Hello,

We sell parts to people who build and race their own FPV quadcopters. We need a bare frame for 5-inch racers. Buyers fit their own motors, electronics, camera and battery. We expect to sell about 1,000 frames a year.

It has to take four 22-size motors, 28 mm across, with M3 mounting holes on 16 or 19 mm circles. The shaft end and its clip, 7 mm across, stick out below the motor. Propellers are 127 mm in diameter and must clear each other and the frame. The two control boards are 36 mm square, with M3 holes on a 30.5 mm square, and stand 12 mm tall together. A receiver and video transmitter lie on top towards the rear, making 22 mm in all. The camera is 19 mm wide and 19 mm square from the side. It pivots at its middle on one M2 screw a side, and pilots set it 20 to 60 degrees up. The battery is strapped flat under the middle, so none of the frame's own hardware may stick out there.

The frame with its screws should weigh 65 g at most and carry 0.45 kg of equipment. It should measure no more than 260 mm from tip to opposite tip, to fit our race bags.

Each motor pulls up to 12 N. Crashes are routine, on grass, gravel and gates. Please allow for 100 N on the nose, on the side of the camera's guard, or on the tip of an arm from any side. People also lean on a motor mount with a hand, say 200 N. With 40 g of motor and propeller fitted, an arm should not ring below 120 Hz, or the flight controller struggles.

Owners repair at the track. They must reach the boards with one small hand tool and without removing the motors.

Regards

**Design reasoning**

**1. What decides the structure**

Flight is the mild case: 12 N at each motor. The severe ones are 200 N square to a motor mount and 100 N on an arm's tip. The 100 N is about 20 g on a flying mass of 0.52 kg. At 1,000 frames a year I cut everything but the screws from stock and buy no moulds.

**2. Motor spacing: 200 mm across the diagonal**

- The motors sit on a square X, so neighbours are 141.4 mm apart and 127 mm discs clear each other by 14.4 mm.
- The camera guard's nose sets the lower limit. At 200 mm the front discs pass it by 1.5 mm in plan. At 190 mm they would overlap it by about 3 mm.
- The 260 mm limit would allow about 224 mm between motors. That adds 12 mm of lever, and the arm stress worked out below would rise from 440 to about 545 MPa, past the metal's yield.
- Each pad ends in a blunt point 17.8 mm beyond the motor's axis. It meets a gate 3.8 mm before the motor does. Tip to tip is 235.7 mm.

**3. One base, not four bolted arms**

Separate arms can be replaced singly, but each needs an overlap and screws at the hub, where bending is high. With 65 g to spend, I make hub and arms in one piece. The price is that one badly bent arm scraps the base.

**4. Base material and arm section**

- Even a solid 10 x 4.5 mm arm sees 200 N x 50 mm / 33.8 mm³ = 296 MPa at 50 mm from the centre. That rules out glass-filled plastics.
- Carbon composite would be lighter. Our shop works metal and has no carbon process, so I choose aluminium 7075-T6 (500 MPa yield). Its weight breaks the 65 g limit, which section 10 leaves open. It also bends where carbon would splinter.
- The arm is 10 mm wide and 4.5 mm deep, with a channel milled from below. This leaves a 0.8 mm skin and two flanges that taper from 3 to 1.8 mm towards the pad.
- Where the channel starts, the section has 30 mm² and I = 55.5 mm⁴. Stress is 200 x 50 x 2.45 / 55.5 = 440 MPa.
- A solid arm of the same 30 mm² would be 3 mm thick and reach 667 MPa.
- The arm's root stays solid, and a 7 mm rib carries each arm through the hub. Ribs 5.6 mm wide back the motor screw slots.
- Each stack hole has a counterbore 6 mm wide and 1.8 mm deep, because a button head on the flat face would stand 1.65 mm out against the battery. The root is 20.7 mm wide across that hole. I count only 15.6 mm, as the side by the foot bears less than its share. Stress is 200 x 78.4 x 2.38 / 82.7 = 451 MPa.

**5. Guard: two rails on edge, not a top plate**

A top plate on posts would still need side plates for the camera. Two upright rails do both jobs. They stand 19 mm apart, the camera's width, and two standoffs join them.

- The boards are wider than 19 mm, so each rail is an arch with 45 mm between its posts. The boards reach out through it on both sides. Above the boards' rear edge the bar is 26 mm over the base.
- The camera pivots 24.6 mm above the base. Its 19 mm square body sweeps a 13.4 mm radius. The front standoff stays 16.9 mm from the pivot and the boards' top front edge 15.3 mm.
- The nose is recessed 2 mm on its inner face and opened by windows, to save mass. The boss round the pivot keeps the full 4 mm and bears on the camera.

**6. Feet and the joint to the base**

- Each post is 4 mm square and takes an M3 thread, which leaves 0.5 mm beside it. That calls for 7075-T6 here too.
- Each foot stands in a square socket 0.8 mm deep with 0.1 mm of play a side. The sockets place the rails, so no jig is needed.
- The screw heads sit in counterbores, 0.15 mm below the battery face.
- An M3 x 12 screw engages 10.1 mm of an 11 mm thread. The hole is drilled 12.5 mm deep, so the screw cannot bottom.
- At 0.7 N m a screw pulls about 0.7 / (0.2 x 0.003) = 1,170 N, or 172 MPa on the foot's 6.8 mm² sole.
- With 100 N on the guard's side at the front standoff, each front post takes about 34 N. As a plain cantilever that adds 34 x 33 / 7.2 = 156 MPa at the sole. The sum is about 330 MPa.

**7. Bought parts and wiring**

All eight screws are ISO 7380 M3 x 12, so one 2 mm key fits them all. In titanium they weigh 3.8 g; steel would add nearly 3 g. The titanium is grade 5, which yields at about 830 MPa. At 0.7 N m a screw carries 1,170 N / 5.0 mm² = 234 MPa, and if all the torque twisted its shank the two would make 451 MPa. Grade 2 yields at about 275 MPa. The frame has no wiring. Motor wires lie on the flat arm tops under tape, and a 5 x 2 mm slot in each rail takes a cable tie.

**8. Making**

- **Base:** milled from 7075-T6 plate in two set-ups. The top, holes and sockets come first. The plate then lies on that flat face, which backs the thin skin while the pockets are cut. The outline frees the piece last. Tumbled and anodised dark grey.
- **Rails:** a left and a right hand, milled from 7075-T6 in three set-ups, tumbled and anodised black.
- **Standoffs:** turned from 6061-T6 bar, tapped at both ends, tumbled and anodised black.

**9. Assembly and service**

1. Stand the left rail in its sockets, recess inward, and drive its two base screws from below.
2. Add each standoff with its cross screw.
3. Lower the right rail into its sockets and drive its two cross screws.
4. Drive the last two base screws.

Use medium liquid threadlocker and 0.7 N m. To reach the boards, the owner removes the battery and four base screws, then lifts the guard off whole. The motors stay on.

**10. Check against the brief**

- **Mass, 65 g:** missed. The estimate is 71 g: base 55, rails 11, standoffs 1.4, screws 3.8. The base would have to lose about 6 g, which the arms at 440 MPa can't give. Question to the buyer before release: is 71 g acceptable, or should we buy in a base cut from carbon plate, at a higher price and with its weight, strength and ringing to be worked out first? The model still has the aluminium base.
- **Size, 260 mm:** met, 235.7 mm.
- **Motor, board and camera interfaces:** met. Slots cover the 16 and 19 mm circles, and a 7.5 mm hole clears the shaft end. The 22 mm of electronics has 4 mm to spare under the bar, and the camera turns freely through 20 to 60 degrees.
- **Propeller clearance:** met at rest, 14.4 mm between discs and 1.5 mm at the nose. Under full thrust with all play taken up I estimate 0.9 mm at the nose; to be tested. Nothing over 127 mm should be fitted.
- **Thrust, 12 N, with 0.45 kg aboard:** met, about 26 MPa in the arm.
- **100 N on an arm's tip:** about 300 MPa up or down and 100 MPa sideways by beam sums. The curved flanges at the neck may reach 370 MPa; to be tested.
- **200 N on a mount:** 440 MPa in the arm and 451 at the stack holes, against 500. The channel's end and the edges of the foot and stack counterbores will probably yield locally; to be tested. If a mount stays bent, the channel must start further out and those edges need more metal.
- **100 N on the nose or guard's side:** the rails bear it on the side at the front standoff, with about 330 MPa at the soles against 500. At the front of the nose, even if one post takes its rail's whole 50 N, the sole sees 172 + 50 x 27 / 7.2 = 360 MPa. The foot screws, which must keep their clamping force, and a blow on the side of the thinned nose are to be tested.
- **120 Hz:** about 140 Hz, from an estimated 33 N/mm with 40 g on the pad; to be tested.
- **Flat battery face:** met for the frame's own screws, and for the builder's stack screws if they have button heads, which lie 0.15 mm below the face. A cap head, 3 mm high, would stand 1.2 mm out. In a crash it could pierce the battery and set it on fire, so our listing must call for button heads. There are no strap slots; the strap goes round the hub.
- **Access with one tool:** met, four screws.

Weak spots still open:

- Only 0.7 mm of metal remains beside each foot counterbore, and the rounded edge thins it to 0.2 mm at the battery face. If it gives way in the tests, the base must be widened there.
- The noses end 13 mm ahead of the camera's pivot. Tilted 20 degrees, the camera's lower front corner stands about 1.1 mm outside their outline, and at 55 degrees the upper one about 0.3 mm, so the pivot must move about 1.8 mm back and 0.6 mm down before release. A longer lens is exposed too. Question to the buyer: how long are the lenses in use?

design.py (build123d, millimetres) builds the pieces and their assembly, and ends with product, the parts list, where each made piece names the folder of its shop programs. Its other words: bodies: what moves as one, the first standing still; order: each copy with the way it comes from, and how far; carries: the load of its use; yearly: how many are made in a year; spec: the ratings, loads, sizes and flows of such a product; tools: tool points with their payload.

FILE: design.py
"""Airframe of a 5-inch FPV racing quadcopter, as it is sold: a one-piece X base and a camera cage.

The kit has no moving joint and no electrics. Motors, propellers, boards, camera and battery
are the builder's, and the frame has their seats.
"""
from math import acos, atan2, cos, degrees, radians, sin, tan

from build123d import *

BASE_MATERIAL = "aluminium 7075-T6"
RAIL_MATERIAL = "aluminium 7075-T6"  # for the thin walls round the threads in the feet
STANDOFF_MATERIAL = "aluminium 6061-T6"

# Screws and their holes
M3, M3_PITCH, M3_CORE, M3_CLEAR = 3, 0.5, 2.5, 3.2
M2_CLEAR = 2.2
FRAME_SCREW_L, SCREW_POINT = 12, 0.35
BUTTON_D, BUTTON_H, BUTTON_RIM, BUTTON_CROWN_D, BUTTON_R = 5.7, 1.65, 0.25, 2.6, 3  # ISO 7380 M3
BUTTON_KEY, BUTTON_SOCKET = 2, 1.1
LEAD_IN = 0.3  # where an M3 screw enters its clearance hole, and a foot its socket
THREAD_MOUTH_D = 3.3  # the chamfer round the tap drill's hole, in feet and standoffs
DRILL_POINT = 140

# Base: x forward, y to the left. Stations are measured along an arm from the middle.
DIAGONAL = 200
BASE_T, BASE_EDGE_R = 4.5, 0.5
ARM_ANGLE, ARM_W = 45, 10
SIDE_R = 29  # between a front and a rear arm
NECK_STATION, NECK_R = 76.5, 18  # where the arm widens into its pad
PAD_STATION, PAD_CORNER_W, PAD_R = 101, 31, 21  # the leaf is a kite with rounded corners
TIP_STATION, TIP_R = 121, 5
ROOT_STATION, ROOT_R = 36, 20  # where the arm widens into the horn under a rail's foot
HORN_X, HORN_Y, HORN_R = 28.3, 10, 2
SCOOP_X, SCOOP_R = 18, 8  # between the horns, front and rear
SHAFT_RELIEF_D = 7.5
MOTOR_PCDS, MOTOR_SLOT_W, MOTOR_SLOT_ANGLE = (16, 19), M3_CLEAR, 45  # 22xx motor face: M3 screws 16 and 19 apart
STACK_PITCH, STACK_HOLE_D = 30.5, M3_CLEAR  # flight controller stack: 30.5 x 30.5, M3
FOOT_HOLE_D = 3.4  # ISO 273 medium, so that the socket places the foot
FOOT_SINK, SOCKET_PLAY, SOCKET_R = 0.8, 0.1, 0.5  # a square socket places and clocks each foot; play a side
HEAD_SINK, HEAD_SINK_D = 1.8, 6  # the base and stack screws' heads lie under the face that the battery is strapped to

# An arm bears 200 N on its pad at 440 MPa, and gives 33 N/mm there: with its motor it rings at 140 Hz, as carbon does.
# The pockets in the underside leave the arms' roots, and the metal round every screw, solid
SKIN_T, POCKET_R = 0.8, 1.8
HUB_RIB_W, HUB_POCKET_REACH = 7, 18  # a rib carries each arm through the hub
CHANNEL_STATION, FLANGE_WS = 50, (3, 1.8)  # an arm's two flanges taper from there to the neck
PAD_RIM, PAD_RIB_W = 1, 5.6  # a rib under each slot seats the head of the motor's screw

# Rail: x forward, y up from the soles, z from the outer face inward
RAIL_T, RAIL_EDGE = 4, 0.2
FOOT_PITCH, POST_W = 49, 4
FOOT_THREAD = 11
FOOT_DRILL = FOOT_THREAD + 3 * M3_PITCH
EYE_HEIGHT, EYE_R = 27.1, 2.6  # round the rear cross screw
BAR_RISE, BAR_DEPTH = 10, 4
CROSS_PITCH = 33.5  # this and each _AT run along the bar from the rear cross screw
TIE_SLOT_AT, TIE_SLOT_L, TIE_SLOT_W = 10.5, 5, 2  # fits a cable tie
ARCH_AT, ARCH_FALL, ARCH_R = 35, 19, 44  # the bar's underside curves down into the front post
CORNER_R = 1.6
NOSE_AT, NOSE_R = 51.5, 12  # the front 127 mm propellers pass 1.5 from the noses
CHIN_ANGLE, CHIN_R = 45, 10
CAMERA_HOLE, HUB_R = (26.7, 25.4), 2.8  # micro camera: it tilts on one M2 screw a side
RECESS_DEPTH, RECESS_RIM, RECESS_R = 2, 1.5, 1.6  # in the inner face of the nose
RECESS_REAR, RECESS_BOTTOM, RECESS_BOTTOM_R = 13, 13.3, 2.5
WINDOW_RIM, WINDOW_R, WINDOW_BLUNT_R = 3.2, 1.5, 2.4
SPOKE_ANGLE, SPOKE_W = 45, 2.8
DROP_XS, DROP_Y, DROP_RADII = (15.2, 18), 33.4, (1.2, 1.6)  # tail and head of the small window behind the nose

# Standoff
BAY_W = 19  # 19 mm micro camera
STANDOFF_D, STANDOFF_END_L, STANDOFF_EDGE = 5.5, 6, 0.2
WAIST_D, WAIST_TAPER = 4.2, 0.7
STANDOFF_THREAD = 9

KIT_GRAMS = 65
SPAN = 235  # tip to tip
PAYLOAD_KG = 0.45  # motors, stack, camera and battery
THRUST_N = 12  # a 2207 motor with a 5-inch propeller
CRASH_N = 100  # 20 g of the flying mass: on the noses, on the side of the cage, or on an arm's tip from any side
HAND_N = 200  # a hand's full force, square to a pad

# Places
HEADING = -45  # the nose points midway between +x and -y
FOOT_X, FOOT_Y = FOOT_PITCH / 2, (BAY_W + RAIL_T) / 2
RAIL_OUTSIDE = BAY_W / 2 + RAIL_T
THREAD_MOUTH = (THREAD_MOUTH_D - M3) / 2
MOTOR_PLACES = PolarLocations(DIAGONAL / 2, 4, ARM_ANGLE).locations
SLOT_PLACES = PolarLocations(sum(MOTOR_PCDS) / 4, 4, MOTOR_SLOT_ANGLE).locations  # about a motor's axis
SLOT_TRAVEL = (MOTOR_PCDS[1] - MOTOR_PCDS[0]) / 2
STACK_PLACES = GridLocations(STACK_PITCH, STACK_PITCH, 2, 2).locations
FOOT_PLACES = GridLocations(2 * FOOT_X, 2 * FOOT_Y, 2, 2).locations
SOCKET_SIZE = (POST_W + 2 * SOCKET_PLAY, RAIL_T + 2 * SOCKET_PLAY)


def heading(angle):
    return Vector(cos(radians(angle)), sin(radians(angle)))


def meet(a, a_angle, b, b_angle):
    """Where the line through a meets the line through b."""
    u, v = heading(a_angle), heading(b_angle)
    return Vector(a) + u * ((Vector(b) - Vector(a)).cross(v).Z / u.cross(v).Z)


def on_arm(station, forward):
    return heading(ARM_ANGLE) * station + heading(ARM_ANGLE - 90) * forward


def on_bar(along, above=0):
    return Vector(-FOOT_X, EYE_HEIGHT) + heading(BAR_RISE) * along + heading(BAR_RISE + 90) * above


CROSS_HOLES = [on_bar(0), on_bar(CROSS_PITCH)]
NOSE_CENTRE = on_bar(NOSE_AT, EYE_R - NOSE_R)
TIE_SLOT_CENTRE = on_bar(TIE_SLOT_AT, EYE_R - BAR_DEPTH / 2)


def rounded(corners):
    """A sketch from (corner, radius) pairs that run anticlockwise."""
    with BuildSketch() as face:
        Polygon(*[corner for corner, _ in corners], align=None)
        for corner, radius in corners:
            if radius:
                fillet(face.vertices().sort_by_distance(corner)[0], radius)
    return face.sketch


def base_outline():
    quarter = [
        (Vector(SCOOP_X, 0), SCOOP_R),
        (Vector(HORN_X, HORN_Y), HORN_R),
        (on_arm(ROOT_STATION, ARM_W / 2), ROOT_R),
        (on_arm(NECK_STATION, ARM_W / 2), NECK_R),
        (on_arm(PAD_STATION, PAD_CORNER_W / 2), PAD_R),
        (on_arm(TIP_STATION, 0), TIP_R),
        (on_arm(PAD_STATION, -PAD_CORNER_W / 2), PAD_R),
        (on_arm(NECK_STATION, -ARM_W / 2), NECK_R),
        (Vector(0, ARM_W / 2 / cos(radians(ARM_ANGLE))), SIDE_R),
    ]
    left = quarter + [(Vector(-p.X, p.Y), r) for p, r in quarter[-2::-1]]
    return rounded(left + [(Vector(p.X, -p.Y), r) for p, r in left[-2:0:-1]])


def hub_pocket():
    """Between the ribs of the two front arms."""
    apex = Vector(HUB_RIB_W / 2 / sin(radians(ARM_ANGLE)), 0)
    corners = [meet(apex, angle, (HUB_POCKET_REACH, 0), 90) for angle in (-ARM_ANGLE, ARM_ANGLE)]
    return rounded([(corner, POCKET_R) for corner in (apex, *corners)])


def arm_pocket():
    """The channel under the front left arm, which opens out as far as the pad's ribs."""
    root, neck = (ARM_W / 2 - flange for flange in FLANGE_WS)
    flare = degrees(atan2(PAD_CORNER_W - ARM_W, 2 * (PAD_STATION - NECK_STATION)))
    apex = on_arm(DIAGONAL / 2 - PAD_RIB_W / 2 / sin(radians(MOTOR_SLOT_ANGLE)), 0)
    front, rear = ([
        (on_arm(CHANNEL_STATION, side * root), POCKET_R),
        (on_arm(NECK_STATION, side * neck), NECK_R),
        (meet(on_arm(NECK_STATION, side * neck), ARM_ANGLE - side * flare, apex, ARM_ANGLE + side * MOTOR_SLOT_ANGLE), POCKET_R),
    ] for side in (1, -1))
    return rounded([*front, (apex, POCKET_R), *reversed(rear)])


def pad_pockets():
    """Between the ribs of the front left pad: one at each side, and one under the tip."""
    with BuildSketch() as pockets:
        offset(base_outline(), -PAD_RIM)
        with Locations(MOTOR_PLACES[0] * Rot(0, 0, MOTOR_SLOT_ANGLE)):
            Circle(TIP_STATION - DIAGONAL / 2, mode=Mode.INTERSECT)
            Rectangle(PAD_CORNER_W, PAD_RIB_W, mode=Mode.SUBTRACT)
            Rectangle(PAD_RIB_W, PAD_CORNER_W, mode=Mode.SUBTRACT)
        add(pockets.faces().sort_by_distance((0, 0))[0], mode=Mode.SUBTRACT)
        offset(amount=-POCKET_R)  # in and out again rounds the corners
        offset(amount=POCKET_R)
    return pockets.sketch


def make_base():
    with BuildPart() as base:
        extrude(base_outline(), BASE_T)
        fillet(base.faces().filter_by(Plane.XY).edges(), BASE_EDGE_R)
        with BuildSketch():
            with Locations(MOTOR_PLACES):
                Circle(SHAFT_RELIEF_D / 2)
                with Locations(SLOT_PLACES):
                    SlotCenterToCenter(SLOT_TRAVEL, MOTOR_SLOT_W)
        extrude(amount=BASE_T, mode=Mode.SUBTRACT)
        pockets = [hub_pocket(), arm_pocket(), pad_pockets()]
        with BuildSketch():
            with PolarLocations(0, len(MOTOR_PLACES)):
                add(pockets)
        extrude(amount=BASE_T - SKIN_T, mode=Mode.SUBTRACT)
        with BuildSketch(Plane.XY.offset(BASE_T)):
            with Locations(FOOT_PLACES):
                RectangleRounded(*SOCKET_SIZE, SOCKET_R)
        extrude(amount=-FOOT_SINK, mode=Mode.SUBTRACT)
        chamfer(base.edges(Select.LAST).group_by(Axis.Z)[-1], LEAD_IN)
        for hole_d, places in ((STACK_HOLE_D, STACK_PLACES), (FOOT_HOLE_D, FOOT_PLACES)):  # under the stack and the rails' feet
            with Locations([place * Rot(180, 0, 0) for place in places]):
                CounterBoreHole(hole_d / 2, HEAD_SINK_D / 2, HEAD_SINK)
            with Locations([place * Pos(0, 0, HEAD_SINK) * Rot(180, 0, 0) for place in places]):
                CounterSinkHole(hole_d / 2, hole_d / 2 + LEAD_IN, counter_sink_angle=90)
    return base.part


def rail_envelope():
    """Rear post, eye, bar, nose and chin, seen from the side."""
    rear, front = -FOOT_X - POST_W / 2, FOOT_X + POST_W / 2
    top, chin = on_bar(0, EYE_R), NOSE_CENTRE + heading(CHIN_ANGLE - 90) * NOSE_R
    with BuildSketch() as envelope:
        add(rounded([
            (Vector(rear, 0), 0),
            (Vector(front, 0), 0),
            (meet((front, 0), 90, chin, CHIN_ANGLE), CHIN_R),
            (meet(top, BAR_RISE, chin, CHIN_ANGLE), NOSE_R),
            (top, 0),
            (Vector(rear, EYE_HEIGHT), 0),
        ]))
        with Locations(CROSS_HOLES[0]):
            Circle(EYE_R)
        fillet(envelope.vertices().sort_by_distance((rear, EYE_HEIGHT - EYE_R))[0], CORNER_R)
    return envelope.sketch


def rail_opening():
    """The room for the stack, between the posts."""
    inside, arch = FOOT_X - POST_W / 2, on_bar(ARCH_AT, EYE_R - BAR_DEPTH)
    return rounded([
        (Vector(-inside, -POST_W), 0),
        (Vector(inside, -POST_W), 0),
        (meet((inside, 0), 90, arch, -ARCH_FALL), CORNER_R),
        (arch, ARCH_R),
        (meet((-inside, 0), 90, arch, BAR_RISE), CORNER_R),
    ])


def rail_outline():
    with BuildSketch() as outline:
        add(rail_envelope())
        add(rail_opening(), mode=Mode.SUBTRACT)
    return outline.sketch


def cheek(rim, bottom):
    """The side of the nose, inside a rim of that width and above bottom."""
    top, chin = on_bar(0, EYE_R - rim), NOSE_CENTRE + heading(CHIN_ANGLE - 90) * (NOSE_R - rim)
    return rounded([
        (Vector(RECESS_REAR, bottom), 0),
        (meet((0, bottom), 0, chin, CHIN_ANGLE), 0),
        (meet(top, BAR_RISE, chin, CHIN_ANGLE), NOSE_R - rim),
        (meet((RECESS_REAR, 0), 90, top, BAR_RISE), 0),
    ])


def rail_recess():
    """It leaves the rim, and the hub that bears on the camera, at full thickness."""
    with BuildSketch() as recess:
        add(cheek(RECESS_RIM, RECESS_BOTTOM))
        offset(rail_opening(), RECESS_RIM, mode=Mode.SUBTRACT)
        with Locations(CAMERA_HOLE):
            Circle(HUB_R, mode=Mode.SUBTRACT)
            Rectangle(POST_W, 2 * HUB_R, align=(Align.MAX, Align.CENTER), mode=Mode.SUBTRACT)
        fillet(recess.vertices().group_by(Axis.Y)[0], RECESS_BOTTOM_R)
        offset(amount=-RECESS_R)  # in and out again rounds the other corners
        offset(amount=RECESS_R)
    return recess.sketch


def rail_windows():
    """Three windows between the spokes of the nose."""
    post = FOOT_X - POST_W / 2 + WINDOW_RIM
    crotch = meet((post, 0), 90, CAMERA_HOLE, -SPOKE_ANGLE)
    with BuildSketch() as windows:
        add(cheek(WINDOW_RIM, 0))
        Polygon((0, 0), (post, 0), crotch, meet((0, 0), 90, crotch, -SPOKE_ANGLE), align=None, mode=Mode.SUBTRACT)
        with Locations(CAMERA_HOLE):
            Rectangle(2 * NOSE_R, SPOKE_W, SPOKE_ANGLE, (Align.MIN, Align.CENTER), Mode.SUBTRACT)
            Rectangle(4 * NOSE_R, SPOKE_W, -SPOKE_ANGLE, mode=Mode.SUBTRACT)
        at_hub = windows.vertices().sort_by_distance(heading(SPOKE_ANGLE) * SPOKE_W + CAMERA_HOLE)[:2]
        fillet([*at_hub, windows.vertices().sort_by(Axis.Y)[0]], WINDOW_BLUNT_R)
        offset(amount=-WINDOW_R)
        offset(amount=WINDOW_R)
    return windows.sketch


def rail_drop():
    flank = degrees(acos((DROP_RADII[0] - DROP_RADII[1]) / (DROP_XS[1] - DROP_XS[0])))
    with BuildSketch() as drop:
        with BuildLine():
            upper = Line(*[heading(flank) * r + (x, DROP_Y) for x, r in zip(DROP_XS, DROP_RADII)])
            lower = Line(*[heading(-flank) * r + (x, DROP_Y) for x, r in zip(DROP_XS, DROP_RADII)])
            TangentArc(upper @ 1, lower @ 1, tangent=upper % 1)
            TangentArc(upper @ 0, lower @ 0, tangent=-(upper % 0))
        make_face()
    return drop.sketch


def make_left_rail():
    with BuildPart() as rail:
        extrude(rail_outline(), RAIL_T)
        sides = rail.faces().filter_by(Plane.XY)
        chamfer(sides.edges().filter_by(lambda edge: edge.center().Y > RAIL_EDGE), RAIL_EDGE)
        with BuildSketch(Plane.XY.offset(RAIL_T)):
            add(rail_recess())
        extrude(amount=-RECESS_DEPTH, mode=Mode.SUBTRACT)
        with BuildSketch():
            add([rail_windows(), rail_drop()])
            with Locations(TIE_SLOT_CENTRE):
                SlotOverall(TIE_SLOT_L, TIE_SLOT_W, rotation=BAR_RISE)
            with Locations(CAMERA_HOLE):
                Circle(M2_CLEAR / 2)
        extrude(amount=RAIL_T, mode=Mode.SUBTRACT)
        with Locations([Pos(hole) * Rot(180, 0, 0) for hole in CROSS_HOLES]):
            CounterSinkHole(M3_CLEAR / 2, M3_CLEAR / 2 + LEAD_IN, counter_sink_angle=90)
        point = M3_CORE / 2 / tan(radians(DRILL_POINT / 2))
        for x in (-FOOT_X, FOOT_X):  # M3 in each foot
            with BuildSketch(Plane.XY.offset(RAIL_T / 2)):
                with Locations((x, 0)):
                    Polygon((0, 0), (THREAD_MOUTH_D / 2, 0), (M3 / 2, THREAD_MOUTH), (M3 / 2, FOOT_THREAD),
                            (M3_CORE / 2, FOOT_THREAD), (M3_CORE / 2, FOOT_DRILL), (0, FOOT_DRILL + point), align=None)
            revolve(axis=Axis((x, 0, RAIL_T / 2), (0, 1, 0)), mode=Mode.SUBTRACT)
    return rail.part


def make_right_rail():
    with BuildPart() as rail:
        add(make_left_rail())
        mirror(about=Plane.XY, mode=Mode.REPLACE)
    return rail.part


def standoff_flank():
    """(radius, z) along the outside, from the waist to one end."""
    end, shoulder = BAY_W / 2, BAY_W / 2 - STANDOFF_END_L
    return [(WAIST_D / 2, shoulder - WAIST_TAPER), (STANDOFF_D / 2, shoulder),
            (STANDOFF_D / 2, end - STANDOFF_EDGE), (STANDOFF_D / 2 - STANDOFF_EDGE, end)]


def make_standoff():
    end = BAY_W / 2
    bore = [(THREAD_MOUTH_D / 2, end), (M3 / 2, end - THREAD_MOUTH),  # M3 from each end
            (M3 / 2, end - STANDOFF_THREAD), (M3_CORE / 2, end - STANDOFF_THREAD)]
    half = standoff_flank() + bore
    with BuildPart() as standoff:
        with BuildSketch(Plane.XZ):
            Polygon(*half, *[(r, -z) for r, z in reversed(half)], align=None)
        revolve(axis=Axis.Z)
    return standoff.part


def make_frame_screw():
    with BuildPart() as screw:
        with BuildSketch(Plane.XZ):
            with BuildLine():
                side = Polyline((BUTTON_CROWN_D / 2, BUTTON_H), (0, BUTTON_H), (0, -FRAME_SCREW_L), (M3 / 2, -FRAME_SCREW_L),
                                (M3 / 2, 0), (BUTTON_D / 2, 0), (BUTTON_D / 2, BUTTON_RIM))
                RadiusArc(side @ 1, side @ 0, -BUTTON_R)
            make_face()
        revolve(axis=Axis.Z)
        chamfer(screw.faces().sort_by(Axis.Z)[0].edges(), SCREW_POINT)
        with BuildSketch(Plane.XY.offset(BUTTON_H)):
            RegularPolygon(BUTTON_KEY / 2, 6, major_radius=False)
        extrude(amount=-BUTTON_SOCKET, mode=Mode.SUBTRACT)
    return screw.part


if __name__ == "__main__":
    base, left_rail, right_rail = make_base(), make_left_rail(), make_right_rail()
    standoff, frame_screw = make_standoff(), make_frame_screw()
    underside = Rot(0, 0, HEADING)
    cage = underside * Pos(0, 0, BASE_T - FOOT_SINK) * Rot(90, 0, 0)  # x forward, y up, z to the right
    cross_seats = [cage * Pos(hole) * Rot(side, 0, 0) * Pos(0, 0, RAIL_OUTSIDE) for side in (180, 0) for hole in CROSS_HOLES]
    assembly = Compound(children=[
        underside * base,  # Base-1
        cage * Pos(0, 0, -RAIL_OUTSIDE) * left_rail,  # Left rail-1
        cage * Pos(0, 0, RAIL_OUTSIDE) * right_rail,  # Right rail-1
        *[cage * Pos(hole) * standoff for hole in CROSS_HOLES],  # Standoff
        *[seat * frame_screw for seat in cross_seats],  # Cross screw
        *[underside * foot * Pos(0, 0, HEAD_SINK) * Rot(180, 0, 0) * frame_screw for foot in FOOT_PLACES],  # Base screw
    ])

FORWARD, LEFTWARD, UP = heading(HEADING), heading(HEADING + 90), Vector(0, 0, 1)
ARMS = [heading(HEADING + ARM_ANGLE + 90 * n) for n in range(4)]
MOTOR_SEATS = [arm * DIAGONAL / 2 + UP * BASE_T for arm in ARMS]
ARM_TIP = ARMS[0] * SPAN / 2 + UP * BASE_T / 2
SOLES = UP * (BASE_T - FOOT_SINK)
NOSE_TIP = SOLES + FORWARD * (NOSE_CENTRE.X + NOSE_R) + UP * NOSE_CENTRE.Y
CAGE_SIDE = SOLES + FORWARD * CROSS_HOLES[1].X + LEFTWARD * RAIL_OUTSIDE + UP * CROSS_HOLES[1].Y
ANODISED = "#202022 matt anodised"
FRAME_SCREW = {"bought": f"ISO7380 M3x{FRAME_SCREW_L} titanium", "material": "titanium grade 5", "finish": "titanium"}

product = {
    "name": "FPV racing quadcopter frame, 5 inch",
    "yearly": 1000,  # an estimate
    "pieces": {
        "Base": {"folder": "base", "material": BASE_MATERIAL, "finish": "#343436 matt anodised"},
        "Left rail": {"folder": "left_rail", "material": RAIL_MATERIAL, "finish": ANODISED},
        "Right rail": {"folder": "right_rail", "material": RAIL_MATERIAL, "finish": ANODISED},
        "Standoff": {"folder": "standoff", "material": STANDOFF_MATERIAL, "finish": ANODISED},
        "Cross screw": FRAME_SCREW,
        "Base screw": FRAME_SCREW,
    },
    "bodies": {"frame": ["Base-1"]},
    # The base's sockets hold the rails square, so each step takes one hand for the piece and one for the driver.
    # The screws run in freely, with medium liquid threadlocker, and are tightened to 0.7 N m; a seated standoff is
    # held by its end face. Later the cage lifts off as one unit, after the four base screws.
    "order": [
        {"put": ["Base-1"]},
        {"put": ["Left rail-1"], "from": list(UP), "travel": 10},
        {"put": ["Base screw-2", "Base screw-4"], "from": list(-UP), "travel": 20},
        {"put": ["Standoff-1"], "from": list(-LEFTWARD), "travel": 20},
        {"put": ["Cross screw-1"], "from": list(LEFTWARD), "travel": 20},
        {"put": ["Standoff-2"], "from": list(-LEFTWARD), "travel": 20},
        {"put": ["Cross screw-2"], "from": list(LEFTWARD), "travel": 20},
        {"put": ["Right rail-1"], "from": list(UP), "travel": 45},
        {"put": ["Cross screw-3", "Cross screw-4"], "from": list(-LEFTWARD), "travel": 20},
        {"put": ["Base screw-1", "Base screw-3"], "from": list(-UP), "travel": 20},
    ],
    "tools": [{"on": "Base-1", "at": [0, 0, BASE_T], "payload_kg": PAYLOAD_KG}],
    "carries": [{"on": ["Base-1"], "newtons": 10 * PAYLOAD_KG}],
    "spec": {
        "grams": KIT_GRAMS,
        "size": [SPAN, SPAN, None],
        "mates": [["Base-1", f"holes {STACK_PITCH}"], *[["Base-1", f"PCD {d}"] for d in MOTOR_PCDS]],
        "loads": [
            *[{"on": "Base-1", "newtons": THRUST_N, "way": list(UP), "at": list(seat)} for seat in MOTOR_SEATS],
            {"on": "Base-1", "newtons": HAND_N, "way": list(-UP), "at": list(MOTOR_SEATS[0])},
            *[{"on": "Base-1", "newtons": CRASH_N, "way": list(way), "at": list(ARM_TIP)} for way in (UP, -UP, ARMS[1])],
            {"on": "Left rail-1", "newtons": CRASH_N / 2, "way": list(-FORWARD), "at": list(NOSE_TIP + LEFTWARD * FOOT_Y)},
            {"on": "Right rail-1", "newtons": CRASH_N / 2, "way": list(-FORWARD), "at": list(NOSE_TIP - LEFTWARD * FOOT_Y)},
            {"on": "Left rail-1", "newtons": CRASH_N, "way": list(-LEFTWARD), "at": list(CAGE_SIDE)},
        ],
    },
}
